Subject: Robot cells for welding flanged pipe

Dear design team,

We equip the pipe workshops of water and district-heating utilities, which buy by open tender and can't find enough welders. We need a robotic pipe-welding cell: a six-axis arm on a floor track, with wire feed, torch cleaning and a positioner that turns the pipe. We expect to place 100 cells a year.

Most work is pipe with DN250 PN16 flanges to EN 1092-1, half a metre long and up to 60 kg; some is DN200 PN16. Wire comes on D300 spools to EN ISO 544. The arm must carry 10 kg, centred up to 120 mm ahead of its tool face and 100 mm aside, and reach 1.25 m from its first axis. The wire tip must repeat within ±0.2 mm. We weld with 350 A at 60% duty, and the torch's hose must not catch on flanges. The arm must travel 1 m along the pipe, at 0.7 m/s.

Workshop bays give 2.2 by 3.8 m for all that stands or travels, with the arm parked. The floor takes M16 anchors and 1,250 kg, without the pipe. Expect 5 to 40 °C, spatter and grinding dust. Controller, welding supply and fence are ours and stand apart.

Tenders are scored on downtime. Taught seams must still fit after an arm or a positioner head has been exchanged, and a crash of the arm's first axis should cost a cheap part, not a new arm.

We aim at €75,000 a cell ex works, without our own equipment. The works that will build it is a small-series machine builder. It can pay for patterns, but not for permanent dies, and it has two fitters for each cell.

Kind regards,
Purchasing, pipe workshop equipment

## Design

**What the pipe and the bay ask for**

The flange is 405 mm across and the pipe 273 mm, so the torch works in the corner behind a rim 66 mm high. The pipe turns and the torch stays nearly still. That keeps the weld pool in one attitude and asks little speed of the arm.

Track and positioner lie side by side. The torch cleaner could stand on the floor, but then the carriage would have to return to one exact place. It rides on an outrigger of the arm's pedestal instead, always at the same distance from the arm. The price is length: at the far end of travel it passes the track's end by about 0.46 m.

**Keeping the hose off the flanges**

A torch hose outside the forearm would need a loop for J6's ±270°, and that loop would sweep past the flange. So the 30 mm hose runs through the middle of J4 and J6, in bores of 45 mm, and leaves through the 40 mm bore of the torch adapter.

This decides where the wrist motors go. With motors at the elbow, two drive tubes would surround the hose. At 3 mm wall and 1 mm gap they come to 45 + 2 × (3 + 1 + 3) = 59 mm in a spindle bore of 60, with no room for bearings. The two 200 W motors therefore ride in the forearm, and two flat cables cross J4 in a loose turn round the guide pipe. Long hypoid pinions run along one side of the wrist and leave the middle open.

**Holding up the arm**

Links of 600 and 640 mm, with offsets of 150 at the shoulder and 200 at the elbow, reach 150 + 600 + √(200² + 640²) = 1,420 mm.

J2 is worst with the arm stretched level. With estimated masses for lower arm, elbow with feeder, forearm, wrist and load, it needs (17 × 0.30 + 26 × 0.65 + 10 × 0.95 + 3 × 1.27 + 10 × 1.49) × 9.81 = 493 N m. Its cycloidal reducer is rated at 784, and the 8 N m motor at ratio 129 gives more than that. A balancing spring would only add mass.

| Axis | Needed | Rated |
|---|---|---|
| J3, forearm level | about 160 N m | 245 N m |
| J4 and J5, load 242 mm from the wrist centre, with the hand | about 25 N m | 62 and 28 N m |
| J6, load 100 mm aside | 9.8 N m | 12 N m |

J1 lifts no weight. With about 70 kg m² stretched out, its peak of 1,225 N m gives 17.5 rad/s², or full speed in 0.2 s.

The moving links are A356 castings. Iron of the same shape would weigh 2.7 times as much and use up much of J2's margin. The base doesn't swing with them, so it is of cast iron.

**Play at the wire tip**

The wire tip lies about 98 mm off J6's axis, and J6 ends in a 17:65 spur pair with no reducer after it. An error of 0.05 mm in its centres opens 2 × 0.05 × tan 20° = 0.036 mm of play at a radius of 32.5, which is 0.11 mm at the tip. Closer bores in a casting cost more than a sleeve, so an eccentric sleeve sets this pair. Shims set the bevel and hypoid meshes. J4's spur pair sits ahead of a 26:1 hypoid set, so two dowels are enough to fix its centres.

**The track**

The bed is two 200 × 150 × 8 hollow sections on three sleepers. A cast bed 2.3 m long would need a large pattern and gain nothing here. Rails laid straight on the beams would follow their welding distortion, and grinding would thin the 8 mm wall. Welded pads take the rails and are drilled and ground after welding.

A servo with a 10:1 gearbox drives a rack through a pinion of 30 mm radius: 8 × 10 / 0.03 = 2.7 kN before losses. About 400 kg at 2 m/s² needs 0.8 kN. Two shock absorbers stand at each end. They face ½ × 400 × 0.8² = 128 J from the carriage and 6,000 N × 0.05 m = 300 J from the drive, and take 660 J together.

The pedestal's column is a 180 × 180 × 10 section. J2's peak of 1,960 N m bends it with about 5.7 MPa and moves the tool by 0.2 mm at full reach.

**Lines that twist with J1**

J1 turns ±170°. Lines tied at the base's foot would twist over some 0.4 m, or 430° a metre. Instead a post hangs from the base into the hollow column. The lines run down it, turn up and are tied at its lower end, 435 mm below the foot. They then twist over 950 to 1,078 mm, at most 179° a metre.

Two 35 mm² leads share the welding current: 350 × √0.6 / 2 ≈ 135 A each, or 3.9 A/mm². The return runs from the chuck through a brush, so it passes no bearing. On the track, a closed energy chain with a radius of 95 mm carries the supply; its lower run lies in a trough on the floor.

**Holding a pipe that isn't quite round**

A three-jaw chuck grips the flange. A fixed support under the pipe would fight every oval, so two rollers stand on an air cylinder of 100 mm bore at 0.8 bar: 7,854 mm² × 0.08 = 628 N. Post, cradle and rod weigh about 80 N, which leaves some 550 N under a pipe of 510 to 590 N. The cylinder stops at its own end cap and gives way where the pipe is high; there the rollers carry nearly all of the weight, and the jaws hold down the 40 N that may be over. A threaded sleeve sets the post from 35 mm down to 32 mm up; DN200 needs 29 up. For such lighter pipe the regulator is turned down.

Left free on its rails, the steady could roll away under a pipe that is being loaded. A pipe dragged along the rollers pushes it with no more than its own weight, 590 N. A bent plate, 4 mm thick and 280 mm wide, therefore locks the slide to the bed before any pipe is laid on. That push bends the plate with 590 × 36 / 747 = 28 MPa, and at each end two M8 screws hold 2 × 15,000 × 0.15 = 4,500 N by friction.

**A hundred a year without dies**

The larger castings are poured in sand, the wrist arm and wrist housing by investment casting. The sand castings have draft of 1.5° on many bosses and 3 mm of stock on most seats. Frames are laser-cut plate and sawn section, welded; guards are bent sheet. Shafts and most spacers are turned, and gears hobbed and hardened.

The price aim decides what is shared. J1, J2, track and positioner use one motor, and J2 and positioner one reducer. Motors, reducers, hypoid pairs, bearings, feeder, torch, cleaner and chuck are bought.

**Building it and exchanging it**

The bed comes first, then carriage and pedestal. The arm is built and wired on an open stand, and lowered by 550 mm onto the pedestal with its post and lines going through a 156 mm window. It lifts off the same way. Two dowels locate each joint of pedestal, arm, stand and headstock.

In a J1 crash, a pin under the turret meets a soft S355 finger of 16 × 25 mm on the base. The finger bends and is renewed by two screws. J2, J3 and J5 meet urethane buffers.

**Check against the brief**

- DN250 PN16, 60 kg: met, with the steady locked to the bed. DN200: jaws and rollers have the travel; the torch's path is to be tested.
- D300 spool: met, the holder's cover has 316 mm of room for it.
- 10 kg at the stated offsets: met on rated torque. Reach: met, 1.42 m.
- Repeatability of ±0.2 mm: to be tested, but J5's play must be worked out first. The tip lies 538 mm ahead of J5, so 0.01 mm at its ring gear's radius of 35 is 0.15 mm there.
- 350 A at 60%: sized for it; heating to be tested. Hose clear of flanges: to be tested; it keeps to the middle of the arm, but lies open for some 250 mm at the wrist.
- Travel: met, 1.2 m in programs, at 0.8 m/s.
- Bay: met, 1.91 by 3.40 m over the carriage's travel. Floor load: met, about 1,010 kg by estimate. M16 anchors: met in size, with ten 18 mm holes; the pull on them is to be worked out.
- Temperature, spatter and dust: sealed joints and covers; to be tested. The track's rails and rack still lie open from above and need a cover.
- Seams after an exchange, and the J1 crash: to be tested. Downtime: not shown until the hours of an exchange are known.
- Price: to be costed; served by shared drives, sand castings, welded frames and the eccentric sleeve.
- Dies: none for metal; the two investment castings need wax patterns, printed or from a simple mould. Two fitters: arm and track are built apart; hours to be tested.

Weak spots that stay open:

- With the welding kit fitted, its loop meets the lower arm once J3 is back by some 100°, and from −105° the feeder clears that arm by only about 1 mm. Programs stay ahead of that, but a fitter who jogs the arm may not, and the loop holds welding leads and gas hose. The axis limits handed over with each arm therefore end J3 at −75° in the controller, for jogging too. Full reach takes −73°, so only the swing to the rear is lost. That the loop stays clear up to this limit must be proved on the first arm. The controller is the buyer's, who has yet to agree to it.
- J4 and J6 have no hard stops. Past its limit J4 winds up the flat cables, and J6 the hose. Both turn more than once round, so each needs a trailing stop.
- Moving J6 or the track alone out of the welding pose drives the torch into the pipe. We must ask the buyer for a lock on both until the torch is lifted.
- The thinnest line through J1 bends tightly at its upper tie, and an encoder cable touches the arm cover's edge through its sleeve. That tie must be moved, and the edge needs a trim. Line lengths must be proved on the first arm.
- The steady is screwed down for this length of pipe. Another length needs new holes in the bed, and a hose for moving the steady along its rails is still missing.

design.py (build123d, millimetres) builds the pieces and their assembly, and ends with product, the parts list, where each made piece names the folder of its shop programs. Its other words: bodies: what moves as one, the first standing still; joins: how the copies of a body hold; joints: a tree, each at 0 in the pose drawn; stops: copies that meet at the end of a range; couples: gears, screws, belts and cables; cables: drawn only; order: each copy with the way it comes from, and how far; show: about six seconds of the product at work; stands: false if it is held, hung or bolted down; mounted: what a wall, door or bench holds; yearly: how many are made in a year; spec: the ratings, loads, sizes and flows of such a product; drives: what moves each axis; tools: tool points with their payload; harnesses: wires and cables with their ends, holds and runs, cut to length. Part 1 of 7:

FILE: design.py
"""Pipe-welding cell: a six-axis hollow-wrist arm on a floor track, with feeder, torch, cleaner and positioner."""
import math
from collections import namedtuple
from functools import cache

from build123d import *


ADD, CUT, KEEP = Mode.ADD, Mode.SUBTRACT, Mode.INTERSECT
PITCH = {3: 0.5, 4: 0.7, 5: 0.8, 6: 1, 8: 1.25, 10: 1.5, 12: 1.75, 16: 2, 20: 2.5}
CLEAR = {3: 3.4, 4: 4.5, 5: 5.5, 6: 6.6, 8: 9, 10: 11, 12: 13.5, 16: 17.5}
CAP_HEAD = {3: (5.5, 2.5), 4: (7, 3), 5: (8.5, 4), 6: (10, 5), 8: (13, 6), 10: (16, 8), 12: (18, 10), 16: (24, 14)}  # ISO 4762: head, key
LEAD_IN, DRAFT, STOCK, BLEND, SLIP = 0.5, 1.5, 3, 5, 0.04  # chamfer on fits; draft, machining stock and fillet of castings; play of a pilot

# Small cut pieces within reach are tumbled. On the large ones, the edges that a hand meets are ground off by EDGE_BREAK, round the faces on these sides
EDGE_BREAK = 0.4
BROKEN = {
    **dict.fromkeys(["Head top", "Head front", "Foot plate", "Pedestal foot", "Left pad", "Right pad", "Arm cover"], ("+Z",)),
    **dict.fromkeys(["Carriage", "Hood side", "Pedestal top", "Stand face", "Stand top", "Head foot", "Head back", "Steady slide"], ("+Z", "-Z")),
    **dict.fromkeys(["Supply tray", "Chain trough"], ("+Y", "-Y", "+Z")),
    "Track guard": ("+X", "-X", "+Y", "-Y", "-Z"), "Positioner bed": ("+Y", "-Y", "-Z"), "Feeder tray": ("+X", "-X", "+Z", "-Z"),
    "Sleeper": ("+X", "-X"), "Hood back": ("+X", "-X", "+Y"), "Head lid": ("-Z",), "Head side": ("-Z",), "Outrigger post": ("-Z",),
}

# A machined feature. way: the side that the tool comes from; level: where it starts along that axis;
# spots: centres or corners in the other two axes (X: y, z; Y: x, z; Z: x, y); d: diameter, or a pocket's corner radius.
Cut = namedtuple("Cut", "kind way level spots d depth")
Gear = namedtuple("Gear", "module teeth width bore key backlash")  # backlash: what is taken off each tooth's thickness
Sheet = namedtuple("Sheet", "axis start end path t")  # path: the middle line of the bent section
Servo = namedtuple("Servo", "square circle screw spigot stator brake cap shaft shoulder reach key")
Cycloid = namedtuple("Cycloid", "outer pilot flange back front circle screw out_circle out_screw out_count bore motor")
Pinion = namedtuple("Pinion", "wheel level journal collar neck head tips")  # of a hypoid set; head: from and to; tips: radii there


def ring(circle, count, start=0, centre=(0, 0)):
    return [polar(circle / 2, start + 360 * k / count, centre) for k in range(count)]


def polar(radius, angle, centre=(0, 0)):
    return (centre[0] + radius * math.cos(math.radians(angle)), centre[1] + radius * math.sin(math.radians(angle)))


def grid(us, vs):
    return [(u, v) for u in us for v in vs]


def box(u0, u1, v0, v1):
    return [(u0, v0), (u1, v0), (u1, v1), (u0, v1)]


def octagon(half, corner, centre=(0, 0)):
    a, b = half, half - corner
    return [(centre[0] + u, centre[1] + v) for u, v in ((a, -b), (a, b), (b, a), (-b, a), (-a, b), (-a, -b), (-b, -a), (b, -a))]


def both_sides(half):
    """An outline from its upper half, mirrored about the first axis."""
    return half + [(u, -v, *r) for u, v, *r in reversed(half) if v]


def toward_first(dowels, run):
    """The two centres of a short slot round the second dowel, in line with the first."""
    first, second = (Vector(*spot) for spot in dowels)
    return [tuple(second + (first - second).normalized() * (side * run / 2))[:2] for side in (-1, 1)]


def sleeve(bore, outer, start, end):
    return box(bore / 2, outer / 2, start, end)


MIDDLE = [(0, 0)]

# ---------------------------------------------------------------- axes and pose
MOUNT_HEIGHT, SHOULDER_OUT, SHOULDER_UP, LOWER_ARM, ELBOW_OFFSET, FOREARM, FLANGE_OUT = 800, 150, 450, 600, 200, 640, 100
POSE = {"J1": 35, "J2": 2, "J3": 42.5, "J4": -5, "J5": 9, "J6": -8}  # J3 from square to the lower arm, downward
TRAVEL = {"J1": (-170, 170), "J2": (-90, 160), "J3": (-175, 85), "J4": (-190, 190), "J5": (-140, 140), "J6": (-270, 270)}
# Stops meet just beyond these limits: J1 at 170.9 either way, J2 at -92 and 162, J3 at -176.4 and 86.4, J5 at 140.5 either way.
SHOULDER, J4_CENTRE, WRIST_CENTRE = (SHOULDER_OUT, SHOULDER_UP), (0, ELBOW_OFFSET), (FOREARM, 0)

# ---------------------------------------------------------------- motors, reducers, gears and bearings
LARGE = Servo(130, 145, 8, 110, 125, 45, 37, 19, 30, 50, 6)
MEDIUM = Servo(90, 100, 6, 80, 105, 38, 32, 14, 10, 30, 5)
SMALL = Servo(60, 70, 5, 50, 68, 28, 22, 14, 11, 23, 5)
MINI = Servo(54, 44, 4, 30, 74, 29, 20, 8, 14, 24, 3)
RV80 = Cycloid(189, 160, 24, 30, 41, 174, 8, 100, 10, 12, 36, 56)
RV25 = Cycloid(133, 113, 20, 25, 35, 123, 5, 68, 8, 9, 19, 70)
KEY_RISE = {3: 1.4, 4: 1.8, 5: 2.3, 6: 2.8, 10: 3.3}  # DIN 6885: depth of the keyway in the hub
TIGHT, SHRINK, PIN_TIGHT = 0.024, 0.06, 0.04  # interference of a large bearing ring (small and thin ones get a third to half), of the track pinion, and of a stop pin
DOWEL_TIGHT = 0.02  # a through hole that keeps its dowel is reamed this much under size
DOWEL_SLIP, DOWEL_RUN = 0.02, 1  # a gear case slips over one dowel with a reamed hole, and over the other with a slot that is this much longer than wide
J1_PINION, CENTRE_GEAR = Gear(2, 22, 20, 19, 6, 0.03), Gear(2, 78, 14, 62, 0, 0.03)
J4_PINION, J4_WHEEL = Gear(1, 26, 12, 14 + SLIP, 5, 0.035), Gear(1, 74, 10, 12, 4, 0.035)
WRIST_PINION, WRIST_WHEEL = Gear(1, 18, 10, 8 + SLIP, 3, 0.02), Gear(1, 30, 8, 10, 3, 0.02)
# The meshes that no reducer follows are drawn as they are set: J6's spur pair by its eccentric sleeve, the mitres by a ground shim, the track's pinion by its jack screw.
COUNTER_GEAR, FLANGE_GEAR, MITRE = Gear(1, 17, 6.5, 0, 0, 0.005), Gear(1, 65, 6.5, 45, 0, 0.005), Gear(1.25, 20, 6, 10, 0, 0.01)
TRACK_PINION = Gear(2, 30, 22, 32 - SHRINK, 10, 0.015)
J1_CYCLOID, J2_RATIO, J3_RATIO, J4_HYPOID, J5_HYPOID, J6_HYPOID, TRACK_RATIO = 32.54, 129, 126, 26, 45, 8, 10
B6814, B7001, B7900, RA9008, RA7008 = (70, 90, 10), (12, 28, 8), (10, 22, 6), (90, 106, 8), (70, 86, 8)  # bore, outside, width; 6001 and 6900 have the sizes of 7001 and 7900
J1_SEAL, J4_FRONT_SEAL, J4_REAR_SEAL, WRIST_SEAL, J6_REAR_SEAL = (60, 75, 8), (95, 105, 6), (65, 80, 8), (75, 82, 4), (48, 54, 4)
SHIM, CLAMP_SHIM, PROUD = 0.5, 1, 0.04  # shims are picked by thickness; a cartridge is gauged in its bore, and shimmed until it stands PROUD
END_STOCK = 0.1  # on each end of a steel spacer; inner and outer ones are ground together, and the inner one of a preloaded pair then 0.01 shorter
WASHERS = {8: (8.4, 16, 1.6), 10: (10.5, 20, 2), 16: (17, 30, 3)}  # ISO 7089, 300 HV
# A cap bears metal to metal on its bearing's ring, which stands CAP_GAP proud. At J4 and J5 an O-ring seals that gap, and takes under 1 kN of the screws' 28 and 20
CAP_GAP, GLAND_WIDE, GLAND_HIGH = 0.4, 2.7, 1.6  # room for an O-ring of 2, ISO 3601-2
GASKET, NIP, GASKET_LAND = 1, 0.8, 2  # J6's cap is not round: it squeezes a narrow land of rubber to NIP, with 1.5 kN of its 16
# The other flanges of the grease rooms are laid in face sealant; screws and shaft nuts go in with a sealing threadlocker.


def centres(a, b):
    return a.module * (a.teeth + b.teeth) / 2


# ---------------------------------------------------------------- base
BASE_FOOT, BASE_BOLTS, FOOT_TOP, BASE_TOP, DECK, J1_SEAT = 283, grid((-125, 125), (-125, 125)), 20, 212, 192, 209  # four M16 on a square of 250
BASE_ROWS, BASE_ROOM = [(18, 128, 84), (BASE_TOP + STOCK, 116, 96)], [(-STOCK, 121, 76), (DECK, 109, 88)]  # height, half width, corner radius
PANEL_X, PANEL_T, PANEL = -132, 4, box(-76, 76, 26, 196)
J1_CARRIER_CIRCLE, J1_CARRIER_COUNT = 132, 9
PANEL_SCREWS, J1_CARRIER_SCREWS, TUBE_SCREWS = grid((-69, 69), (34, 111, 188)), ring(J1_CARRIER_CIRCLE, J1_CARRIER_COUNT), ring(74, 4, 45)
# A post hangs from the deck to the foot of the pedestal's column. All lines run down it, turn up and are tied to its bridge, so that J1 twists the whole height of column, base and tube.
# It stands under one of the carrier's screws, whose head it takes in
BRIDGE_TURN, BRIDGE_POST_AT, BRIDGE_POST, BRIDGE_HEAD_T = 360 / J1_CARRIER_COUNT, J1_CARRIER_CIRCLE / 2, (25, 25, 2), 6
BRIDGE_HEAD, BRIDGE_HOLE, BRIDGE_SCREWS = box(32, 101, -31, 31), 18, grid((41, 91), (-22, 22))
BRIDGE_TIE, BRIDGE_HIGH, BRIDGE_T, BRIDGE_SLOTS = (-32, -435), 30, 3, (-10, 10)  # the tie: beyond the axis, and under the base's foot
POST_TIE_X, POST_TIE_PITCH, POST_TIES = 59, 130, 4
BASE_TIE_SCREWS, BASE_PINS = [polar(v, BRIDGE_TURN + 90, polar(u, BRIDGE_TURN)) for u, v in BRIDGE_SCREWS], grid((-97, 97), (-130, 130))
J1_DRAINS = ring(74, 4, 105)  # old grease leaves the J1 room at its floor, through the tube's flange and a drilling in the deck
J1_OUTLET = (114, (J1_DRAINS[0][0], (DECK + J1_SEAT) / 2))  # level and spot
# The J1 stop's soft finger bears the drive's peak torque with 180 MPa. In a crash it bends: the arm's 300 J fold it by 25 degrees, with 35 kN, and it holds on to 55; it is then renewed
J1_STOP_X, J1_STOP_T, J1_STOP_SEAT, J1_STOP_TOP, J1_FINGER = -137, 25, 200, 216, 16
J1_STOP_SCREWS, J1_STOP_DOWELS = grid((-122,), (-44, 44)), grid((-122,), (-26, 26))  # the dowels take the shear
J1_STOP_PLAY = 0.2  # round each dowel, so that any stop goes on any base
J1_STOP_CUTS = [Cut("drill", "+Y", J1_STOP_TOP, [(y, x - J1_STOP_X) for x, y in spots], d, 17) for spots, d in ((J1_STOP_SCREWS, CLEAR[10]), (J1_STOP_DOWELS, 10 + J1_STOP_PLAY))]
BASE_CUTS = [
    Cut("face", "-Z", 0, box(-146, 146, -146, 146), 0, STOCK),
    Cut("drill", "-Z", 0, BASE_BOLTS, 18, 24),
    Cut("ream", "-Z", 0, BASE_PINS, 8, 24),
    Cut("spot", "-Z", DECK + 2, J1_CARRIER_SCREWS, 20, 3),
    Cut("tap", "-Z", DECK, BASE_TIE_SCREWS, 6, 11.5),
    Cut("face", "+Z", BASE_TOP, box(-140, 120, -120, 120), 0, STOCK),
    Cut("seat", "+Z", BASE_TOP, MIDDLE, 160, BASE_TOP - J1_SEAT),
    Cut("seat", "+Z", J1_SEAT, MIDDLE, 60, 19),
    Cut("drill", "+Z", J1_SEAT, J1_CARRIER_SCREWS, CLEAR[10], 18),
    Cut("tap", "+Z", J1_SEAT, TUBE_SCREWS, 5, 10),
    Cut("drill", "+Z", J1_SEAT, J1_DRAINS[:1], 6, J1_SEAT - J1_OUTLET[1][1]),
    Cut("face", "+Z", J1_STOP_SEAT, both_sides([(-150, 68), (J1_STOP_X + J1_STOP_T + 0.5, 68, 11)]), 0, BASE_TOP - J1_STOP_SEAT),
    Cut("tap", "+Z", J1_STOP_SEAT, J1_STOP_SCREWS, 10, 25),
    Cut("ream", "+Z", J1_STOP_SEAT, J1_STOP_DOWELS, 10, 14),
    Cut("spot", "+Z", FOOT_TOP, BASE_BOLTS, 32, 3),
    Cut("face", "-X", PANEL_X, box(-90, 90, 24, 216), 0, 8),
    Cut("pocket", "-X", PANEL_X, box(-62, 62, 32, 178), 11, 32),
    Cut("tap", "-X", PANEL_X, PANEL_SCREWS, 6, 12),
    Cut("spot", "+Y", J1_OUTLET[0], J1_OUTLET[1:], 18, 5),
    Cut("drill", "+Y", J1_OUTLET[0], J1_OUTLET[1:], 8.5, J1_OUTLET[0] - J1_DRAINS[0][1]),
    Cut("tap", "+Y", J1_OUTLET[0], J1_OUTLET[1:], 10, 10),
]
MAIN_SOCKET, BATTERY, CURRENT_SOCKET, CONTROL_SOCKET, GAS_SOCKET, EARTH = (0, 146), (26, 71), (-46, 96), (-25, 70), (-51, 54), (-24, 42)
SOCKET_SCREWS = grid((-51.5, 51.5), (MAIN_SOCKET[1] - 16, MAIN_SOCKET[1] + 16))  # size 16B bulkhead housing: 103 x 32
BATTERY_SCREWS = grid((BATTERY[0] - 24, BATTERY[0] + 24), (BATTERY[1] - 35, BATTERY[1] + 35))
PANEL_TAB, PANEL_TAB_Z, PANEL_TIE = box(PANEL_X, -32, -57, -33), 34, (-45, -45)  # a tongue of the panel, to which the welding lines are tied
BOARD, BOARD_T, BOARD_HOLES, BOARD_X = (68, 62), 1.6, grid((-25, 25), (-25, 25)), -72
CABLE_TUBE = [(27, -6), (30 - SLIP / 2, -6), (30 - SLIP / 2, 0), (43, 0), (43, 4), (30, 4), (30, 127), (27, 127)]
CABLE_TUBE_CUTS = [Cut("drill", "-Z", 0, TUBE_SCREWS, CLEAR[5], 5), Cut("drill", "-Z", 0, J1_DRAINS, 6, 5)]
TUBE_BUSH = [(25, 117), (27.02, 117), (27.02, 127), (33, 127), (33, 134, 3), (25, 134, 4)]
DECK_BUSH = [(25, -7, 4), (35, -7, 3), (35, 0), (30.02, 0), (30.02, 10), (25, 10)]  # with the tube's bush it keeps the turning lines off the metal

# ---------------------------------------------------------------- turret
TURRET_FACE, TURRET_TOP, J1_MOTOR_FACE, J1_GEAR_Z, J1_BEARINGS = 256, 294, 334, 286, (252, 304)
J1_MOTOR = (0, centres(J1_PINION, CENTRE_GEAR))
# Sixteen even places, less the one at the pinion. Under the shoulder and the lifting lug the screws come from below
J1_CASE_RING = ring(202, 16)
J1_CASE_SCREWS, J1_UNDER_SCREWS, J1_UNDER_SEAT = [J1_CASE_RING[k] for k in (1, 2, 3, 5, 6, 7, 9, 10, 11, 12, 13)], [J1_CASE_RING[k] for k in (0, 8, 14, 15)], TURRET_FACE - 22
TURRET_JACKS = [polar(103, a) for a in (146, 281)]  # to push the reducer off its seat
J1_PIN_AT, J1_PIN_D, J1_PIN_DEEP = (127, 0), 24, 46  # a pin hangs under the shoulder and meets the stop on the base
J1_PIN = sleeve(0, J1_PIN_D + PIN_TIGHT, -J1_PIN_DEEP, 18)
J1_PIN_CUTS = [Cut("tap", "+Z", J1_PIN[-1][1], MIDDLE, 8, 12)]  # for a puller
J2_SEAT, ARM_FACE, SPOOL_PAD = -64, -105, 172
J2_MOTOR_FACE = J2_SEAT + RV80.motor
TURRET_DISC = [(0, 253), (117, 253), (116, 296, 4), (92, 296, 3), (89, 318, 10), (52, 320, 4), (50, 330, 4), (0, 330)]
TOWER = [(56, 460), (45, 352), (46, 290), (46, 262), (146, 262, 20), (228, 362, 60), (244, 440)]
TOWER_ROOM = [(70, 362), (92, 330), (96, 296), (156, 296), (208, 362)]
# A lug of the turret carries a buffer on each flank, and the lower arm meets them square with two radial faces.
# The arm's 165 J squeeze a buffer by a third, with 33 kN, which is 70 MPa at the lug's root; the drive's peak gives 16 kN
J2_BUFFER, J2_STOP_R, J2_STOP_Y, J2_OVER, ARM_STOP_FACES = (40, 30), 118, -98, 2, (120, 70)  # diameter and height; its place; degrees beyond the limits; bearings of the rear and front face
LUG_FLANKS, LUG_REACH = [face - limit - way * J2_OVER for face, limit, way in zip(ARM_STOP_FACES, TRAVEL["J2"], (-1, 1))], (97, 139)
LUG_SEATS = [Pos(SHOULDER_OUT, J2_STOP_Y, SHOULDER_UP) * Rot(0, -angle, 0) * Rot(turn, 0, 0) * Pos(J2_STOP_R, 0, -J2_BUFFER[1]) for angle, turn in zip(LUG_FLANKS, (180, 0))]
LUG = [polar(J2_BUFFER[1], angle + 90 * way, polar(r, angle, SHOULDER)) for angle, way in zip(LUG_FLANKS, (1, -1)) for r in LUG_REACH[::way]]
LUG_CUTS = [Cut("tap", "+Z", 0, MIDDLE, 8, 22)]  # in each seat
GUARD_SCREWS, EYE_BOLT, J1_PLUG = [(-108, -9), (-108, 9)], (-132, 0), (-42, -54)
GUARD_SIDE_SCREWS = grid((54,), (376, 391))
J2_VENT = (539, (SHOULDER_OUT + 17, -38))  # level and spot of the grease outlet
SPOOL_PAD_SCREWS, TURRET_TIE_SCREWS = grid((-30, 30), (276, 312)), [(-62, 276), (-26, 276)]
TURRET_CUTS = [
    Cut("face", "-Z", TURRET_FACE, box(-152, 152, -126, 180), 0, STOCK),
    Cut("seat", "-Z", TURRET_FACE, MIDDLE, 182, 17),
    Cut("bore", "-Z", J1_BEARINGS[1] - 3, MIDDLE, 104, 3),
    Cut("seat", "-Z", J1_BEARINGS[1], MIDDLE, B6814[1] + SLIP / 2, B6814[2] + 0.3),  # the outer ring slides in, and floats
    Cut("seat", "-Z", J1_BEARINGS[1] + B6814[2] + 0.3, MIDDLE, J1_SEAL[1], 9.7),
    Cut("bore", "-Z", 324, MIDDLE, 64, 8),
    Cut("drill", "-Z", TURRET_FACE, J1_CASE_SCREWS + TURRET_JACKS, CLEAR[8], 42),
    Cut("tap", "-Z", TURRET_FACE, J1_UNDER_SCREWS, 8, 20),
    Cut("seat", "-Z", TURRET_FACE, [J1_PIN_AT], J1_PIN_D, J1_PIN_DEEP),
    Cut("drill", "-Z", TURRET_FACE + J1_PIN_DEEP, [J1_PIN_AT], CLEAR[8], 11),
    Cut("face", "+Z", J1_MOTOR_FACE, box(-70, 70, 32, 178), 0, STOCK),
    Cut("seat", "+Z", J1_MOTOR_FACE, [J1_MOTOR], LARGE.spigot, 7),
    Cut("bore", "+Z", J1_MOTOR_FACE - 7, [J1_MOTOR], 56, 54),
    Cut("tap", "+Z", J1_MOTOR_FACE, ring(LARGE.circle, 4, 45, J1_MOTOR), 8, 16),
    Cut("spot", "+Z", TURRET_TOP, J1_CASE_SCREWS, 15, 44),
    Cut("spot", "+Z", 320, [J1_PLUG], 22, 4),
    Cut("tap", "+Z", 320, [J1_PLUG], 10, 20),
    Cut("spot", "+Z", J2_VENT[0], J2_VENT[1:], 18, 8),
    Cut("tap", "+Z", J2_VENT[0], J2_VENT[1:], 10, 20),
    Cut("face", "+Z", 304, box(-152, -92, -20, 20), 0, STOCK),
    Cut("tap", "+Z", 304, GUARD_SCREWS, 6, 10),
    Cut("tap", "+Z", 304, [EYE_BOLT], 10, 20),
    Cut("face", "-Y", J2_SEAT, [(42, 366), (66, 366), *[polar(96.5 / math.cos(math.radians(15)), a, SHOULDER) for a in (225, 255)], (135, 340), (250, 340), (250, 550), (42, 550)], 0, STOCK),
    Cut("seat", "-Y", J2_SEAT, [SHOULDER], RV80.pilot, RV80.back + 2),
    Cut("seat", "-Y", J2_SEAT + RV80.back + 2, [SHOULDER], LARGE.spigot, 28),
    Cut("tap", "-Y", J2_SEAT, ring(RV80.circle, 16, 0, SHOULDER), 8, 19),
    Cut("tap", "-Y", J2_SEAT, GUARD_SIDE_SCREWS, 6, 10),
    Cut("face", "-Y", -118, box(-76, -12, 250, 294), 0, 5),
    Cut("tap", "-Y", -118, TURRET_TIE_SCREWS, 6, 10),
    Cut("face", "+Y", J2_MOTOR_FACE, box(52, 250, 382, 550), 0, STOCK),
    Cut("chamfer", "+Y", J2_MOTOR_FACE, [SHOULDER], LARGE.spigot, 5),
    Cut("tap", "+Y", J2_MOTOR_FACE, ring(LARGE.circle, 4, 45, SHOULDER), 8, 16),
    Cut("face", "+Y", SPOOL_PAD, box(-60, 60, 250, 338), 0, 6),
    Cut("tap", "+Y", SPOOL_PAD, SPOOL_PAD_SCREWS, 8, 16),
]
J1_GUARD = Sheet("Y", J2_SEAT, 30, [(-118, 305), (-95, 305), (-95, 422), (-68, 503), (39, 503), (39, 440)], 2)
J1_GUARD_SIDE = [(-96, 421), (-69, 504), (40, 504), (40, 399), (62, 399), (62, 367), (50, 360), (-10, 360), (-38, 420)]
SPOOL, SPOOL_Y, SPOOL_R = (0, 505), (288, 402), 165
SPOOL_BRACKET = Sheet("X", -55, 55, [(SPOOL_PAD + 3, 260), (SPOOL_PAD + 3, 352), (SPOOL_Y[0] - 7, 400), (SPOOL_Y[0] - 7, 555)], 6)
SPOOL_SLOPE = Vector(*SPOOL_BRACKET.path[2]) - Vector(*SPOOL_BRACKET.path[1])
SPOOL_TIE = Pos(42, *SPOOL_BRACKET.path[1]) * Rot(SPOOL_SLOPE.get_angle(Vector(1, 0)), 0, 0) * Pos(0, 45, 0)
SPOOL_SCREWS, SPOOL_OUTLET = grid((-30, 30), (SPOOL[1] - 30, SPOOL[1] + 30)), Pos(-206, 345, 592) * Rot(0, -45, 0)

# ---------------------------------------------------------------- lower arm
ARM_PARTING, ARM_RIM, ARM_FLOOR, HUB_FLOOR = -124, -174, -132, -129
ARM_ROWS = [(-120, 84, 54, 66), (ARM_PARTING, 86, 56, 68), (-134, 85, 55, 67), (-170, 75, 41, 57), (ARM_RIM - STOCK, 72, 37, 53)]  # y; shoulder radius, half width, elbow radius
ARM_CHANNEL = [(ARM_FLOOR, 60, 17, 42), (ARM_FLOOR - 4, 63, 20, 45), (-180, 65, 22, 47)]
ARM_CRANK, ARM_CRANK_SIDE = (-80, 82, 52, 64), [(-121, 66), (-84, 68), (-84, 102, 20), (-121, 178)]  # sweeps in over the J2 reducer
ARM_WAIST, ARM_LUGS = (200, 470), [(47, 129, 151), (42, 492, 546)]  # lugs: outer edge, from, to
ARM_SIDE = [(-100, -100), (-163, -100), (-166, 70), (-180, 122), (-180, 540), (-152, 600), (-140, 680), (-100, 680)]
ARM_COVER_SCREWS, SADDLES = grid((-29, 29), (200, 216, 502, 518)), (140, 536)
HUB_COVER, HUB_COVER_T, HUB_SPACER, HUB_COVER_SCREWS = (16, 122), 2, 14, grid((-28, 28), (0,))  # over the J2 carrier's screws; the grease plug is reached through its middle
ARM_CUTS = [
    Cut("face", "+Y", ARM_FACE, octagon(82, 46), 0, STOCK),
    Cut("face", "+Y", ARM_FACE, box(-66, 66, LOWER_ARM - 66, LOWER_ARM + 66), 0, STOCK),
    Cut("seat", "+Y", ARM_FACE, [(0, 0), (0, LOWER_ARM)], 46, 5),
    Cut("drill", "+Y", ARM_FACE, ring(RV80.out_circle, RV80.out_count), CLEAR[10], 30),
    Cut("drill", "+Y", ARM_FACE, ring(RV25.out_circle, RV25.out_count, 0, (0, LOWER_ARM)), CLEAR[8], 30),
    Cut("face", "-Y", ARM_RIM, box(-70, 70, 90, 560), 0, STOCK),
    Cut("spot", "-Y", HUB_FLOOR, ring(RV80.out_circle, RV80.out_count), 22, 7),
    Cut("spot", "-Y", HUB_FLOOR, ring(RV25.out_circle, RV25.out_count, 0, (0, LOWER_ARM)) + [(0, 0), (0, LOWER_ARM)], 18, 7),
    Cut("spot", "-Y", HUB_FLOOR, HUB_COVER_SCREWS, 14, 7),
    Cut("tap", "-Y", HUB_FLOOR, [(0, 0), (0, LOWER_ARM)], 10, 23),
    Cut("tap", "-Y", HUB_FLOOR, HUB_COVER_SCREWS, 6, 12),
    Cut("tap", "-Y", ARM_RIM, ARM_COVER_SCREWS + grid((-29, 29), SADDLES), 6, 14),
]
SADDLE = Sheet("Z", -8, 8, [(-38, -1), (-16, -1), (-15, -23), (15, -23), (16, -1), (38, -1)], 2)
TIE_BRIDGE = Sheet("X", -28, 28, [(-1, -10), (-1, 20), (-34, 20)], 2)

# ---------------------------------------------------------------- elbow and J4
J3_SEAT, ELBOW_FLOOR, J4_BACK, J4_FRONT, J4_HALF, GEAR_CASE_FACE = -70, 72, 80, 178, 77, 84
J4_SHAFT, J4_MOTOR, J4_BEARINGS, J4_WHEEL_Z, J4_PLATE_T = (136, 30), (106, 70), (102, 124), 85, 10
ELBOW_WEB = [(-46, 20), (-46, 75, 4), (80, 75), (80, 100), (176, 100), (176, 70, 20), (112, 6, 40), (36, -55)]
ELBOW_POCKET = [(-54, 106), (-26, 106), (-18, 110), (2, 110), (2, 121), (-34, 121), (-50, 134)]
GEAR_CASE = [(68, 18), (104, -20), (166, -20), (186, 0), (186, 66), (144, 110), (68, 110)]
GEAR_CASE_SCREWS = [(108, -11), (163, -12), (180.5, 44), (164, 78), (106, 105), (80, 26)]
J4_DOWELS = [(146, 92), (92, 8)]  # their holes are cut in one setting with the wheel's seat and with the motor's: they fix the spur pair's centres
J4_CAP_SCREWS, J4_LID_SCREWS, J4_RING_SCREWS = ring(118, 8, 22.5), ring(152, 4, 22.5), ring(78, 8, 22.5)
J4_KEEPER_SCREWS, TRAY_SCREWS, ELBOW_TIE_SCREWS = ring(42, 3, 90, J4_SHAFT), grid((-34, 46), (-52, -16)), [(104, 90), (140, 90)]
WEB_HOLE, J4_PLUG, J4_GUARD_SCREWS, COIL_ENTRY = (122, 57), (138, ELBOW_OFFSET), [(84, 98), (128, 98)], (0, -61)
WEB_TAPS = [(85, 18), (112, 18)]  # spare threads for the user's equipment
J4_VENT = (ELBOW_OFFSET + J4_HALF - 2, (J4_PLUG[0], 0))  # level and spot of the grease outlet
J3_VENT = (-56.5, (0, -14))  # likewise, on the motor's side of the J3 reducer
# A urethane ring on a pressed-in pin meets either flank of the lower arm. The forearm's 35 J give 15 kN: 530 MPa in the pin and 180 on its bore
J3_PIN_AT, J3_PIN_D, J3_PIN_DEEP, J3_RING = polar(113.5, 45), 25, 40, (20, 45, 36, 68)  # the ring: bore, outside, from and to
J3_PIN = [(0, -J3_PIN_DEEP), *grid(((J3_PIN_D + PIN_TIGHT) / 2,), (-J3_PIN_DEEP, J3_RING[2])), *grid((J3_RING[0] / 2,), J3_RING[2:]), (0, J3_RING[3])]
J3_PIN_CUTS = [Cut("tap", "+Z", J3_RING[3], MIDDLE, 8, 15)]
CUP_SCREW_X = 90  # this screw keys the cable cup
J4_RING_X, J4_KEEPER_SEAT = J4_FRONT - 2 * RA9008[2], J4_BEARINGS[0] + 0.3  # a matched pair of roller rings; the keeper bears on its bearing alone
ELBOW_CUTS = [
    Cut("face", "-Y", J3_SEAT, box(-72, 182, -72, 108), 0, STOCK),
    Cut("seat", "-Y", J3_SEAT, MIDDLE, RV25.pilot, RV25.back + 2),
    Cut("seat", "-Y", J3_SEAT + RV25.back + 2, MIDDLE, MEDIUM.spigot, 47),
    Cut("tap", "-Y", J3_SEAT, ring(RV25.circle, 16), 5, 12),
    Cut("tap", "-Y", J3_SEAT, ELBOW_TIE_SCREWS, 6, 10),
    Cut("seat", "-Y", J3_SEAT, [J3_PIN_AT], J3_PIN_D, J3_PIN_DEEP),
    Cut("drill", "-Y", J3_SEAT + J3_PIN_DEEP, [J3_PIN_AT], CLEAR[8], 7),
    Cut("spot", "-Y", 2.5 - J4_HALF, [(CUP_SCREW_X, ELBOW_OFFSET)], 10, 4),
    Cut("tap", "-Y", 2.5 - J4_HALF, [(CUP_SCREW_X, ELBOW_OFFSET)], 4, 10),
    Cut("tap", "-Y", J3_SEAT, WEB_TAPS, 6, 10),
    Cut("face", "+Y", 110, box(62, 150, 78, 116), 0, STOCK),
    Cut("tap", "+Y", 110, J4_GUARD_SCREWS, 5, 11),
    Cut("face", "+Y", 0, box(-72, 50, -72, 78), 0, STOCK),
    Cut("chamfer", "+Y", 0, MIDDLE, MEDIUM.spigot, 5),
    Cut("tap", "+Y", 0, ring(MEDIUM.circle, 4, 45), 6, 13),
    Cut("spot", "+Y", J4_HALF - 2, [J4_PLUG], 18, 3),
    Cut("tap", "+Y", J4_HALF - 2, [J4_PLUG], 10, 20),
    Cut("face", "+X", J4_FRONT - CAP_GAP, box(-74, 74, 128, 276), 0, 6),
    Cut("bore", "+X", J4_FRONT - CAP_GAP, [J4_CENTRE], RA9008[1] + 2 * GLAND_WIDE, GLAND_HIGH - CAP_GAP),
    Cut("seat", "+X", J4_FRONT - GLAND_HIGH, [J4_CENTRE], RA9008[1], J4_FRONT - GLAND_HIGH - J4_RING_X),
    Cut("bore", "+X", J4_RING_X, [J4_CENTRE], 101, 8),
    Cut("tap", "+X", J4_FRONT - CAP_GAP, [(y, z + ELBOW_OFFSET) for y, z in J4_CAP_SCREWS], 4, 9),
    Cut("face", "-X", J4_BACK, box(-82, 82, 120, 282), 0, 6),
    Cut("seat", "-X", J4_BACK, [J4_CENTRE], 136, 40),
    Cut("bore", "-X", J4_BACK + 40, [J4_CENTRE], 128, 38),
    Cut("tap", "-X", J4_BACK, [(y, z + ELBOW_OFFSET) for y, z in J4_LID_SCREWS], 4, 9),
    Cut("face", "-Z", GEAR_CASE_FACE, [(64, 16), (100, -23), (190, -23), (190, 116), (64, 116)], 0, 6),
    Cut("bore", "-Z", GEAR_CASE_FACE, [J4_SHAFT], 79, J4_KEEPER_SEAT - GEAR_CASE_FACE),
    Cut("bore", "-Z", GEAR_CASE_FACE, [J4_MOTOR], 36, 22),
    Cut("seat", "-Z", J4_KEEPER_SEAT, [J4_SHAFT], B7001[1], J4_BEARINGS[1] + B7001[2] - J4_KEEPER_SEAT),
    Cut("bore", "-Z", J4_BEARINGS[1] + B7001[2], [J4_SHAFT], 25, 24),
    Cut("tap", "-Z", GEAR_CASE_FACE, GEAR_CASE_SCREWS, 4, 12),
    Cut("ream", "-Z", GEAR_CASE_FACE, J4_DOWELS, 5, 9),
    Cut("tap", "-Z", J4_KEEPER_SEAT, J4_KEEPER_SCREWS, 4, 8),
    Cut("spot", "-Z", J3_VENT[0], J3_VENT[1:], 18, 4),
    Cut("tap", "-Z", J3_VENT[0], J3_VENT[1:], 10, 20),
    Cut("face", "+Z", ELBOW_FLOOR, box(-50, 57, -76, 6), 0, STOCK + 1),
    Cut("tap", "+Z", ELBOW_FLOOR, TRAY_SCREWS, 8, 14),
    Cut("spot", "+Z", J4_VENT[0], J4_VENT[1:], 18, 3),
    Cut("tap", "+Z", J4_VENT[0], J4_VENT[1:], 10, 20),
]
NECK_X, PIPE_FOOT, J4_TEETH_X, J4_RING_SEAT, CUP_FLOOR = 195, 198, 147, 153, 116
J4_CAP = [(50.5, 0), (65, 0), (65, 11), (52.5, 11), (52.5, 4), (50.5, 4)]
J4_CAP_CUTS = [Cut("drill", "+Z", 11, J4_CAP_SCREWS, CLEAR[4], 12), Cut("spot", "+Z", 5, J4_CAP_SCREWS, 7.5, 6)]
# The spindle's seat ends short of the ring gear, so that the gear's screws clamp shim and inner rings
J4_SPINDLE = [(30, CUP_FLOOR), (32.5, CUP_FLOOR), (32.5, J4_RING_X - SHIM), (45 + TIGHT / 4, J4_RING_X - SHIM), (45 + TIGHT / 4, J4_FRONT), (47.5, J4_FRONT), (47.5, NECK_X), (30, NECK_X)]
J4_SPINDLE_CUTS = [Cut("drill", "+Z", NECK_X, J4_RING_SCREWS, CLEAR[5], 35)]
CABLE_CUP = [(66, J4_BACK), (68 - 1.5 * SLIP, J4_BACK), (68 - 1.5 * SLIP, 120), (43, 120), (43, 124), (40, 124), (40, CUP_FLOOR), (66, CUP_FLOOR)]
CABLE_CUP_CUTS = [Cut("drill", "-X", -68, [(0, CUP_SCREW_X)], 4.2, 3)]
GUIDE_PIPE = [(22.5, 72), (24.5, 72), (24.5, NECK_X), (47.4, NECK_X), (47.4, PIPE_FOOT), (22.5, PIPE_FOOT)]  # the forearm's eight screws go through its flange
GUIDE_PIPE_CUTS = [Cut("notch", "+Z", PIPE_FOOT, [polar(28.6, a) for a in (140, 180, 220)], 8, 4), Cut("drill", "+Z", PIPE_FOOT, J4_RING_SCREWS, CLEAR[5], 4)]
COIL_X, COIL_OUT, COIL_IN, COIL_ENDS = {"signal": (85, 93), "power": (94.4, 114.8)}, CABLE_CUP[0][0], GUIDE_PIPE[1][0], (315, 262)  # the lanes of the two flat cables and the walls they lie on
PIPE_RIM = [(24.53, 72), (28, 72), (28, 81), (38, 81), (38, 83), (24.53, 83)]
RIM_SCREW = (0, 78)
PIPE_RIM_CUTS = [Cut("tap", "+X", 28, [RIM_SCREW], 3, 5)]
EDGE_BUSH = [(22.3, 68, 2), (30, 68, 2), (30, 75), (27.4, 75), (27.4, 72), (22.3, 72)]
SOCKET_BOX, SOCKET_BOX_SCREWS, WRIST_SOCKETS = box(-40, 52, -78, -36), grid((-30, 30), (-48,)), grid((53,), (16, 40))  # on the J4 lid; power, signal
J4_LID_CUTS = [Cut("tap", "+Z", 3, SOCKET_BOX_SCREWS, 4, 5)]
J4_SPACER, J4_INNER_SPACER, J4_SHIM = sleeve(24, 27.9, 0, 14), sleeve(12.1, 16, 0, 14), sleeve(12.1, 16, 0, 7)
J4_PLATE_CUTS = [
    Cut("seat", "-Z", 0, [J4_MOTOR], SMALL.spigot, J4_PLATE_T + 1),
    Cut("tap", "-Z", 0, ring(SMALL.circle, 4, 45, J4_MOTOR), 5, J4_PLATE_T + 2),
    Cut("drill", "-Z", 0, GEAR_CASE_SCREWS, CLEAR[4], J4_PLATE_T + 1),
    Cut("ream", "-Z", 0, J4_DOWELS[:1], 5 + DOWEL_SLIP, J4_PLATE_T + 1),
    Cut("slot", "-Z", 0, toward_first(J4_DOWELS, DOWEL_RUN), 5 + DOWEL_SLIP, J4_PLATE_T + 1),
    Cut("bore", "+Z", J4_PLATE_T, [J4_SHAFT], 25, 7),
]
J4_GUARD = Sheet("X", 58, 180, [(111.5, 108), (111.5, -52.5), (25, -52.5), (25, 10)], 3)
J4_GUARD_SIDE = [(58, -55), (138, -55), (138, -46), (178, 8), (178, 70), (142, 70), (142, 110), (58, 110)]
J4_GUARD_FRONT = Sheet("Y", 26.5, 110, [(137, -45), (177, 9), (177, 66)], 1.5)
J4_PLUG_OUTLET = (22, 0, 7)  # the J4 motor takes low angled plugs, which pull off in the gap beside the J3 motor
TRAY = Sheet("X", -325, 56, [(-97, 48), (-97, ELBOW_FLOOR + 2.5), (38, ELBOW_FLOOR + 2.5), (38, 48)], 5)
FEEDER_SCREWS = grid((-250, -100), (-70, 12))
TRAY_HOLE_D, TRAY_HOLES = 7, grid((-300, -200, -150), (-29,)) + [(x + u, y) for x, y in grid((-300, -195, -145), (-64, 6)) for u in (-8, 8)]
TRAY_CUTS = [Cut("chamfer", way, level, TRAY_HOLES, TRAY_HOLE_D, 1) for way, level in (("-Z", ELBOW_FLOOR), ("+Z", ELBOW_FLOOR + TRAY.t))]

# ---------------------------------------------------------------- forearm
FOREARM_ROWS = [(210, -51, 48, 26, 28), (240, -70, 64, 20, 34), (300, -98, 64, 22, 20), (432, -106, 64, 22, 20), (481, -107, 60, 20, 17)]  # x, outer y, half height, chamfer across and up
BAY_ROWS = [(264, -72, 52, 20, 20), (298, -91, 57.5, 18.5, 18.5), (453, -92, 57.5, 18.5, 18.5)]
BAY_FACE, MOTOR_WALL, FOREARM_END, WRIST_ROOT, FOREARM_HALF = -28, 450, 478, 480, 64
WRIST_SHAFTS = [(-81, 17), (-83, -17)]  # J5, J6
WRIST_MOTORS = [(y + math.sqrt(centres(WRIST_PINION, WRIST_WHEEL) ** 2 - 11 ** 2), z + math.copysign(11, z)) for y, z in WRIST_SHAFTS]
WRIST_MOTOR_SCREWS = [polar(MINI.circle / 2, math.copysign(1, m[1]) * a, m) for m in WRIST_MOTORS for a in (-45, 45, 135)]
WRIST_SCREWS = [(-101.5, z) for z in (-34, 0, 34)] + grid((-62, -20), (-53, 53))
WRIST_DOWELS = [(-34, -40), (-34, 40)]
WHEEL_ROOM, WHEEL_ROOM_WAIST, WHEEL_ROOM_DEEP = 34, 16, 21  # the two spur wheels share one grease room
COVER_BOSSES = [(302, -84), (363, -88)]
BAY_LID, BAY_LID_SCREWS, COVER_SCREWS = box(248, 465, -63, 63), grid((256, 459), (-34, 34)), [(256, -44), (348, -68), (424, -70), *COVER_BOSSES]
BAY_LID_T, BAY_GASKET, BAY_NIP = 3, 2, 1.6  # the lid squeezes its gasket to BAY_NIP
BAY_LID_TOP = BAY_FACE + BAY_NIP + BAY_LID_T
BAY_SIDE_SCREWS, BAY_BOSS_D, BAY_BOSS_DEEP = grid((295, 360, 425), (-59, 59)), 7, 13  # on bosses that the motors pass
BAY_SEAL_X, BAY_SEAL_TIGHT = (249, 259), 1  # the cables' seal is this much over size on each cast face
FLAT_RUN = [(205, -25.3), (260, -60.7)]  # way of the flat cables from the guide pipe into the bay
FLATS = {"power": (-4.3, 20, 1.7), "signal": (12.2, 7.6, 0.5)}  # place across that way, width and thickness of each
FOREARM_CUTS = [
    Cut("face", "+X", FOREARM_END, box(-110, -4, -64, 64), 0, STOCK),
    Cut("bore", "+X", FOREARM_END, WRIST_SHAFTS, WHEEL_ROOM, WHEEL_ROOM_DEEP),
    Cut("notch", "+X", FOREARM_END, WRIST_SHAFTS, WHEEL_ROOM_WAIST, WHEEL_ROOM_DEEP),
    Cut("seat", "+X", FOREARM_END, WRIST_MOTORS, MINI.spigot, 32),
    Cut("drill", "+X", FOREARM_END, WRIST_MOTOR_SCREWS, CLEAR[4], 32),
    Cut("spot", "+X", MOTOR_WALL + 9, WRIST_MOTOR_SCREWS, 8, 19),
    Cut("tap", "+X", FOREARM_END, WRIST_SCREWS, 4, 13),
    Cut("ream", "+X", FOREARM_END, WRIST_DOWELS[:1], 4 + DOWEL_SLIP, 7),
    Cut("slot", "+X", FOREARM_END, toward_first(WRIST_DOWELS, DOWEL_RUN), 4 + DOWEL_SLIP, 7),
    Cut("face", "-X", NECK_X - 2, box(-56, 56, -56, 56), 0, STOCK),
    Cut("seat", "-X", NECK_X - 2, MIDDLE, 95 + SLIP, PIPE_FOOT - NECK_X + 2),
    Cut("tap", "-X", PIPE_FOOT, J4_RING_SCREWS, 5, 11.5),
    Cut("face", "+Y", BAY_FACE, box(244, 466, -68, 68), 0, STOCK),
    Cut("notch", "+Y", BAY_FACE, [(MOTOR_WALL - 8, -49), (MOTOR_WALL - 8, 49)], 16, 53),
    Cut("notch", "+Y", BAY_FACE, [(MOTOR_WALL - 8, -32), (MOTOR_WALL - 8, 32)], 16, 58),
    Cut("tap", "+Y", BAY_FACE, BAY_LID_SCREWS, 4, 8.8),
    Cut("tap", "+Y", BAY_FACE, BAY_SIDE_SCREWS, 3, 8.5),
    Cut("tap", "+Z", FOREARM_HALF, COVER_SCREWS, 5, 10),
    Cut("tap", "-Z", -FOREARM_HALF, COVER_SCREWS, 5, 10),
]
CONDUIT_COVER = Sheet("X", 240, 432, both_sides([(-96, FOREARM_HALF + 0.75), (-22, FOREARM_HALF + 0.75), (38, 48), (55, 20)]), 1.5)

# ---------------------------------------------------------------- wrist
WRIST_OUTSIDE, WRIST_INSIDE, J5_COVER_SEAT, J5_BEARING_Y, NOSE_R, WRIST_FLANGE_T = -97, -57, -92, -62, 55, 10
WRIST_JOINT = both_sides([(-106.5, 43), (-87, 60), (-8, 60), (-8, 26), (-25, 12)])
# Each hypoid pinion runs in a preloaded pair close behind its head, and in a ball bearing at its wheel
J5_BEARINGS, J6_BEARINGS, CARTRIDGE_END, WRIST_WHEEL_X = (554, 576), (555, 578), 584, 466
CARTRIDGE_START = WRIST_ROOT + CLAMP_SHIM
J4_HYPOID_PINION = Pinion(J4_WHEEL, J4_WHEEL_Z, B7001[0], J4_BEARINGS[1] + B7001[2] + SHIM, 14, (144, 167), (11.6, 10.6))
J5_HYPOID_PINION = Pinion(WRIST_WHEEL, WRIST_WHEEL_X, B7001[0], CARTRIDGE_END + SHIM, 13, (602, 615), (7, 6.5))

J6_HYPOID_PINION = Pinion(WRIST_WHEEL, WRIST_WHEEL_X, B7900[0], CARTRIDGE_END + SHIM, 9, (619.5, 631.5), (6.2, 5.8))
J5_COVER_ANGLES = range(-144, 145, 32)
J5_COVER_SCREWS, J5_PLUG, J5_VENT = [polar(49, a, WRIST_CENTRE) for a in J5_COVER_ANGLES], (FOREARM + 4, 30), (FOREARM - 22, 0)
J5_COVER = [polar(NOSE_R, a, WRIST_CENTRE) for a in J5_COVER_ANGLES] + [(FOREARM - 52, 10), (FOREARM - 52, -10)]
J5_BUFFER = (FOREARM - 54, 0)  # meets either flank of the wrist housing
J5_BUFFER_CUTS = [Cut("tap", "+Y", WRIST_INSIDE, [J5_BUFFER], 6, 10)]
WRIST_ARM_CUTS = [
    Cut("face", "-Y", J5_COVER_SEAT + CAP_GAP, box(FOREARM - 53, FOREARM + 60, -60, 60), 0, 6),
    Cut("seat", "-Y", J5_COVER_SEAT + CAP_GAP, [WRIST_CENTRE], RA7008[1], J5_BEARING_Y - J5_COVER_SEAT - CAP_GAP),
    Cut("seat", "-Y", J5_BEARING_Y, [WRIST_CENTRE], WRIST_SEAL[1], 7),
    Cut("tap", "-Y", J5_COVER_SEAT + CAP_GAP, J5_COVER_SCREWS, 3, 7),
    Cut("face", "-X", WRIST_ROOT, box(-110, -4, -64, 64), 0, 2),
    *[Cut("seat", "-X", WRIST_ROOT, [spot], bearing[1], CARTRIDGE_END - PROUD - WRIST_ROOT) for spot, bearing in zip(WRIST_SHAFTS, (B7001, B7900))],
    *[Cut("drill", "-X", CARTRIDGE_END - PROUD, [spot], d, 26) for spot, d in zip(WRIST_SHAFTS, (16, 13.5))],
    *[Cut("bore", "-X", CARTRIDGE_END - PROUD, [spot], d, 1) for spot, d in zip(WRIST_SHAFTS, (24, 19))],  # the floors bear on the outer rings alone
    Cut("drill", "-X", WRIST_ROOT, WRIST_SCREWS, CLEAR[4], WRIST_FLANGE_T + 1),
    Cut("ream", "-X", WRIST_ROOT, WRIST_DOWELS, 4, 8),
]
J6_BACK, J6_FRONT, J6_GEAR_X, CHEEK, MITRE_BACK, CROSS_BEARINGS, CROSS_END = 48, 84, 54, (-56, -24), 16, (-57, -64.5), 50.5
COUNTER_Y, COUNTER_BEARINGS, ECCENTRIC, SLEEVE_D = -centres(COUNTER_GEAR, FLANGE_GEAR), (23, 46), 0.15, 25  # turning the sleeve sets the centres
COUNTER_END, SLEEVE_FOOT, SLEEVE_SEAT, SLEEVE_SCREW = COUNTER_BEARINGS[1] + B7900[2], COUNTER_BEARINGS[0] - 1, (COUNTER_Y, ECCENTRIC), (33, 0)
GEAR_FLOOR, KEEPER_T, COUNTER_KEEPER_SCREWS, COUNTER_PLUG_X = COUNTER_END - 0.2, 1.5, [polar(37, a) for a in (154, 206)], -37
MITRE_TOE = 1 - MITRE.width * math.sqrt(2) / (MITRE.module * MITRE.teeth)  # size of the teeth at their inner end
MITRE_FACE = MITRE_TOE * MITRE.module * (MITRE.teeth / 2 + 1.25 * math.sqrt(0.5))
J6_GEAR_END, J6_SHOULDER, J6_THREAD = J6_GEAR_X + FLANGE_GEAR.width, J6_FRONT - RA7008[2], (RA7008[0], 1, 71.5, 76)  # M70x1, from and to; its lead cone leaves room for the hob
J5_RING_Y = J5_BEARING_Y - RA7008[2]
J5_HUB_END, J5_RING_SEAT = J5_RING_Y - SHIM / 2, 67.5  # the hub ends short of the ring gear, whose screws clamp shim and inner ring
J6_LOBE, J6_RING_R = both_sides([(-55.5, 20), (-30, 38)]), 50
J6_CAP_SCREWS, J5_RING_SCREWS = [polar(46.5, a) for a in range(-140, 141, 40)], ring(48, 8, 22.5)
WRIST_HOUSING_CUTS = [
    Cut("face", "+X", J6_FRONT - NIP, box(-60, 54, -54, 54), 0, 3),
    Cut("seat", "+X", J6_FRONT - NIP, MIDDLE, RA7008[1], RA7008[2] - NIP),
    Cut("bore", "+X", J6_SHOULDER, MIDDLE, 81, J6_SHOULDER - GEAR_FLOOR),
    Cut("seat", "+X", GEAR_FLOOR, MIDDLE, J6_REAR_SEAL[1], 5),
    Cut("seat", "+X", J6_FRONT - NIP, [SLEEVE_SEAT], SLEEVE_D, J6_FRONT - NIP - SLEEVE_FOOT),
    Cut("bore", "+X", SLEEVE_FOOT, [(COUNTER_Y, 0)], 18, 7),
    Cut("tap", "+X", J6_FRONT - NIP, J6_CAP_SCREWS, 3, 8),
    Cut("face", "-Y", J5_HUB_END, box(-42, 42, -42, 42), 0, 2),
    Cut("boss", "-Y", J5_HUB_END, MIDDLE, RA7008[0] + TIGHT / 2, CHEEK[0] - J5_HUB_END),
    Cut("groove", "-Y", J5_HUB_END, MIDDLE, (32, 62), -64 - J5_HUB_END),
    Cut("seat", "-Y", J5_HUB_END, MIDDLE, B7900[1] - TIGHT / 2, CROSS_BEARINGS[1] - J5_HUB_END),
    Cut("bore", "-Y", CROSS_BEARINGS[1], MIDDLE, 19, 3),
    Cut("tap", "-Y", -64, J5_RING_SCREWS, 3, 6.5),
    Cut("seat", "+Y", CHEEK[1], MIDDLE, 40, 31),
    Cut("seat", "+Y", CHEEK[1] - 31, MIDDLE, B7900[1] - TIGHT / 2, CHEEK[1] - 31 - CROSS_BEARINGS[0] + B7900[2]),
    Cut("tap", "+Y", CHEEK[1], [SLEEVE_SCREW], 4, 8),
    Cut("spot", "-X", COUNTER_PLUG_X, [(COUNTER_Y, 0)], 15, 3),
    Cut("tap", "-X", COUNTER_PLUG_X, [(COUNTER_Y, 0)], 10, 21),
]
COUNTER_KEEPER_CUTS = [Cut("tap", "+X", GEAR_FLOOR, COUNTER_KEEPER_SCREWS, 3, 7.5)]
J6_CAP_T = 6
J6_CAP_CUTS = [Cut("seat", "+Z", J6_CAP_T, MIDDLE, WRIST_SEAL[1], J6_CAP_T + 1), Cut("drill", "+Z", J6_CAP_T, J6_CAP_SCREWS, CLEAR[3], J6_CAP_T + 1)]
J5_COVER_T, J5_O_RING = 5, 88
J5_GLAND_CUTS = [Cut("groove", "-Z", 0, [WRIST_CENTRE], (J5_O_RING + 2 - GLAND_WIDE, J5_O_RING + 2 + GLAND_WIDE), GLAND_HIGH - CAP_GAP)]
J5_COVER_CUTS = [Cut("drill", "+Z", J5_COVER_T, J5_COVER_SCREWS, CLEAR[3], J5_COVER_T + 1), Cut("tap", "+Z", J5_COVER_T, [J5_PLUG], 10, J5_COVER_T + 3), Cut("tap", "+Z", J5_COVER_T, [J5_VENT], 4, J5_COVER_T + 2)]
J5_SLEEVE, J5_SLEEVE_CUTS = sleeve(81, 85.9, 0, 22), [Cut("face", "+Z", 3.5, box(-46, -30, -34, 34), 0, 18.5)]
J5_SPAN, J6_SPAN, COUNTER_SPAN = J5_BEARINGS[0] - CARTRIDGE_START - B7001[2], J6_BEARINGS[0] - CARTRIDGE_START - B7900[2], COUNTER_BEARINGS[1] - COUNTER_BEARINGS[0] - B7900[2]
# The long outer spacers are of aluminium: they grow with the wrist arm, and the cartridges stay clamped when it is warm
J5_SPACER, J5_INNER_SPACER = sleeve(24, 27.9, 0, J5_SPAN), sleeve(12.1, 16, 0, J5_SPAN)
WRIST_SPACER, WRIST_INNER_SPACER = sleeve(18, 21.9, 0, J6_SPAN), sleeve(10.1, 13.5, 0, J6_SPAN / 2)  # two inner ones on the J6 shaft
WRIST_SHIM, COUNTER_SPACER, COUNTER_INNER_SPACER = sleeve(10.1, 13.5, 0, 7), sleeve(18, 21.9, 0, COUNTER_SPAN), sleeve(10.1, 13.5, 0, COUNTER_SPAN)
SEAL_RING = sleeve(RA7008[0] - TIGHT, WRIST_SEAL[0], 0, CHEEK[0] - J5_BEARING_Y)  # the hard track of the J5 seal
CROSS_SPAN = CROSS_BEARINGS[0] - CROSS_BEARINGS[1] - B7900[2]  # the cross shaft's spacer is ground 0.01 under the gauged web between its outer rings
COUNTER_SLEEVE = [(9.5, SLEEVE_FOOT), (SLEEVE_D / 2 + 0.25, SLEEVE_FOOT), (SLEEVE_D / 2 + 0.25, GEAR_FLOOR), (B7900[1] / 2, GEAR_FLOOR), (B7900[1] / 2, COUNTER_BEARINGS[0]), (9.5, COUNTER_BEARINGS[0])]  # before it is ground off centre
COUNTER_SLEEVE_CUTS = [Cut("notch", "+Z", GEAR_FLOOR, [(-15, 0), (-8, 0)], 3, 2)]
COUNTERSHAFT = [(0, 9.5), (5 + TIGHT / 6, 9.5), (5 + TIGHT / 6, COUNTER_END), (6.5, COUNTER_END), (6.5, J6_GEAR_X), (9.5, J6_GEAR_X), (9.5, J6_GEAR_END), (0, J6_GEAR_END)]
COUNTERSHAFT_CUTS = [Cut("face", "+X", 4, box(-5, 5, 8, MITRE_BACK + 0.5), 0, 1), Cut("tap", "-Z", 9.5, MIDDLE, 4, 10)]
TOOL_SCREWS, TOOL_DOWEL = ring(62, 8, 22.5), [(31, 0)]
TOOL_FLANGE = [(22.5, J6_BACK), (24, J6_BACK), (24, J6_GEAR_X), (33.5, J6_GEAR_X), (33.5, J6_GEAR_END), (30.5, J6_GEAR_END), (30.5, J6_THREAD[2]), (34.1, J6_THREAD[2]), (35, J6_THREAD[2] + 1.2),
               (35, J6_THREAD[3]), (34.2, J6_THREAD[3]), (34.2, J6_SHOULDER + 1), (35 + TIGHT / 4, J6_SHOULDER + 1),
               (35 + TIGHT / 4, J6_FRONT), (37.5, J6_FRONT), (37.5, FLANGE_OUT), (25, FLANGE_OUT), (25, FLANGE_OUT - 4), (22.5, FLANGE_OUT - 4)]
J6_NUT_BACK = J6_SHOULDER - 6
J6_NUT = sleeve(RA7008[0], 77.5, J6_NUT_BACK, J6_SHOULDER)  # clamps the inner ring
J6_NUT_CUTS = [Cut("notch", "-Z", J6_NUT_BACK, [(32 * side, 0), (41 * side, 0)], 4, 1.5) for side in (-1, 1)]
TOOL_FLANGE_CUTS = [Cut("tap", "+Z", FLANGE_OUT, TOOL_SCREWS, 4, 9), Cut("ream", "+Z", FLANGE_OUT, TOOL_DOWEL, 4, 7)]

# ---------------------------------------------------------------- welding set
FEEDER_X, FEEDER_Y, FEEDER_Z = (-282, 16), (-117, 52), (-90, 104)
FEEDER_PLINTH = ELBOW_FLOOR + TRAY.t - ELBOW_OFFSET
FEEDER_CURRENT, FEEDER_GAS, FEEDER_CONTROL, DOOR_SCREWS = (-30, -66), (-84, -46), (-64, -72), grid((-230, -40), (29,))
CURRENT_PLUG = [(0, -11), (6.52, -11), (6.52, 0), (14, 0), (14, 28), (12, 48), (0, 48)]  # its boot takes the cable's pull and bending
TORCH_BODY, NECK_STRAIGHT, NECK_BEND, NECK_RADIUS, NECK_END, NOZZLE = 200, 66, 35, 100, 55, 75

# ---------------------------------------------------------------- track, pedestal and cleaner
BED_Y, BED_MIDDLE, BEAM, BEAM_OUT, SLEEPER, SLEEPERS = (-1525, 800), -146, (200, 150, 8), 371, (100, 40, 4), (-1450, -365, 720)
BED_TOP, BEAM_INSIDE = SLEEPER[1] + BEAM[1], BED_MIDDLE + BEAM_OUT - BEAM[0] / 2
TRACK_GUARD_SCREWS, GUSSET_Y, GUSSET_T, GUSSET_HIGH = grid(range(-1050, 1051, 300), (140,)), 40, 8, 90  # from the bed's middle; a gusset's far face from the middle of its foot
BEAM_TAPS = [(y + sum(BED_Y) / 2, z) for y, z in TRACK_GUARD_SCREWS]
RAIL_OUT, RAIL_Y, RAIL_HOLES, BLOCKS, BLOCK_HIGH, BLOCK_LONG = 351, (-1420, 700), range(-1400, 681, 80), (-120, 520), 42, 100  # size 30 profile rail: M8 at 80, blocks 40 x 40
RAILS = (BED_MIDDLE - RAIL_OUT, BED_MIDDLE + RAIL_OUT)
BLOCK_SCREWS = [(x + u, y + v) for x, y in grid(RAILS, BLOCKS) for u, v in grid((-20, 20), (-20, 20))]
# The travel ends at the buttons of the shock absorbers, which give ABSORBER_STROKE more; programs keep 25 inside it.
TRACK_TRAVEL, TRACK_MOTOR, RACK_Y, RACK_HOLES = (-1185, 65), (120, 410), (-850, 550), range(-775, 476, 125)
RACK_LINE = TRACK_MOTOR[0] + TRACK_PINION.module * TRACK_PINION.teeth / 2
# Rails and rack lie on welded pads, which are drilled and ground in one setting once the bed is welded and straightened.
# The right rail and the rack are pushed against dowels; the left rail is set from the right by running the carriage
FACING, PAD_T = 0.5, 9.5
RAIL_SEAT, PAD_X = BED_TOP + PAD_T, {-1: (RAILS[0] - 20, RAILS[0] + 20), 1: (RACK_LINE - 4, RAILS[1] + 25)}
DATUM_PINS = grid((RAILS[1] + 17,), range(-1360, 641, 400)) + grid((RACK_LINE + 25,), range(-810, 511, 440))
CARRIAGE, CARRIAGE_T, STOP_T = box(-540, 245, -195, 590), 25 - 2 * FACING, 12
DECK_TOP = RAIL_SEAT + BLOCK_HIGH + CARRIAGE_T
ABSORBER_Z, ABSORBER_STROKE, ABSORBER_OUT = DECK_TOP - 12, 50, BED_Y[1] - CARRIAGE[2][1] - TRACK_TRAVEL[1]  # M33x1.5
GEARBOX_FOOT, JACK_X, JACK_HIGH, JACK_LONG = 186, (-8, 12), 9, 50  # the jack screw pushes the gearbox into mesh before its screws are tightened
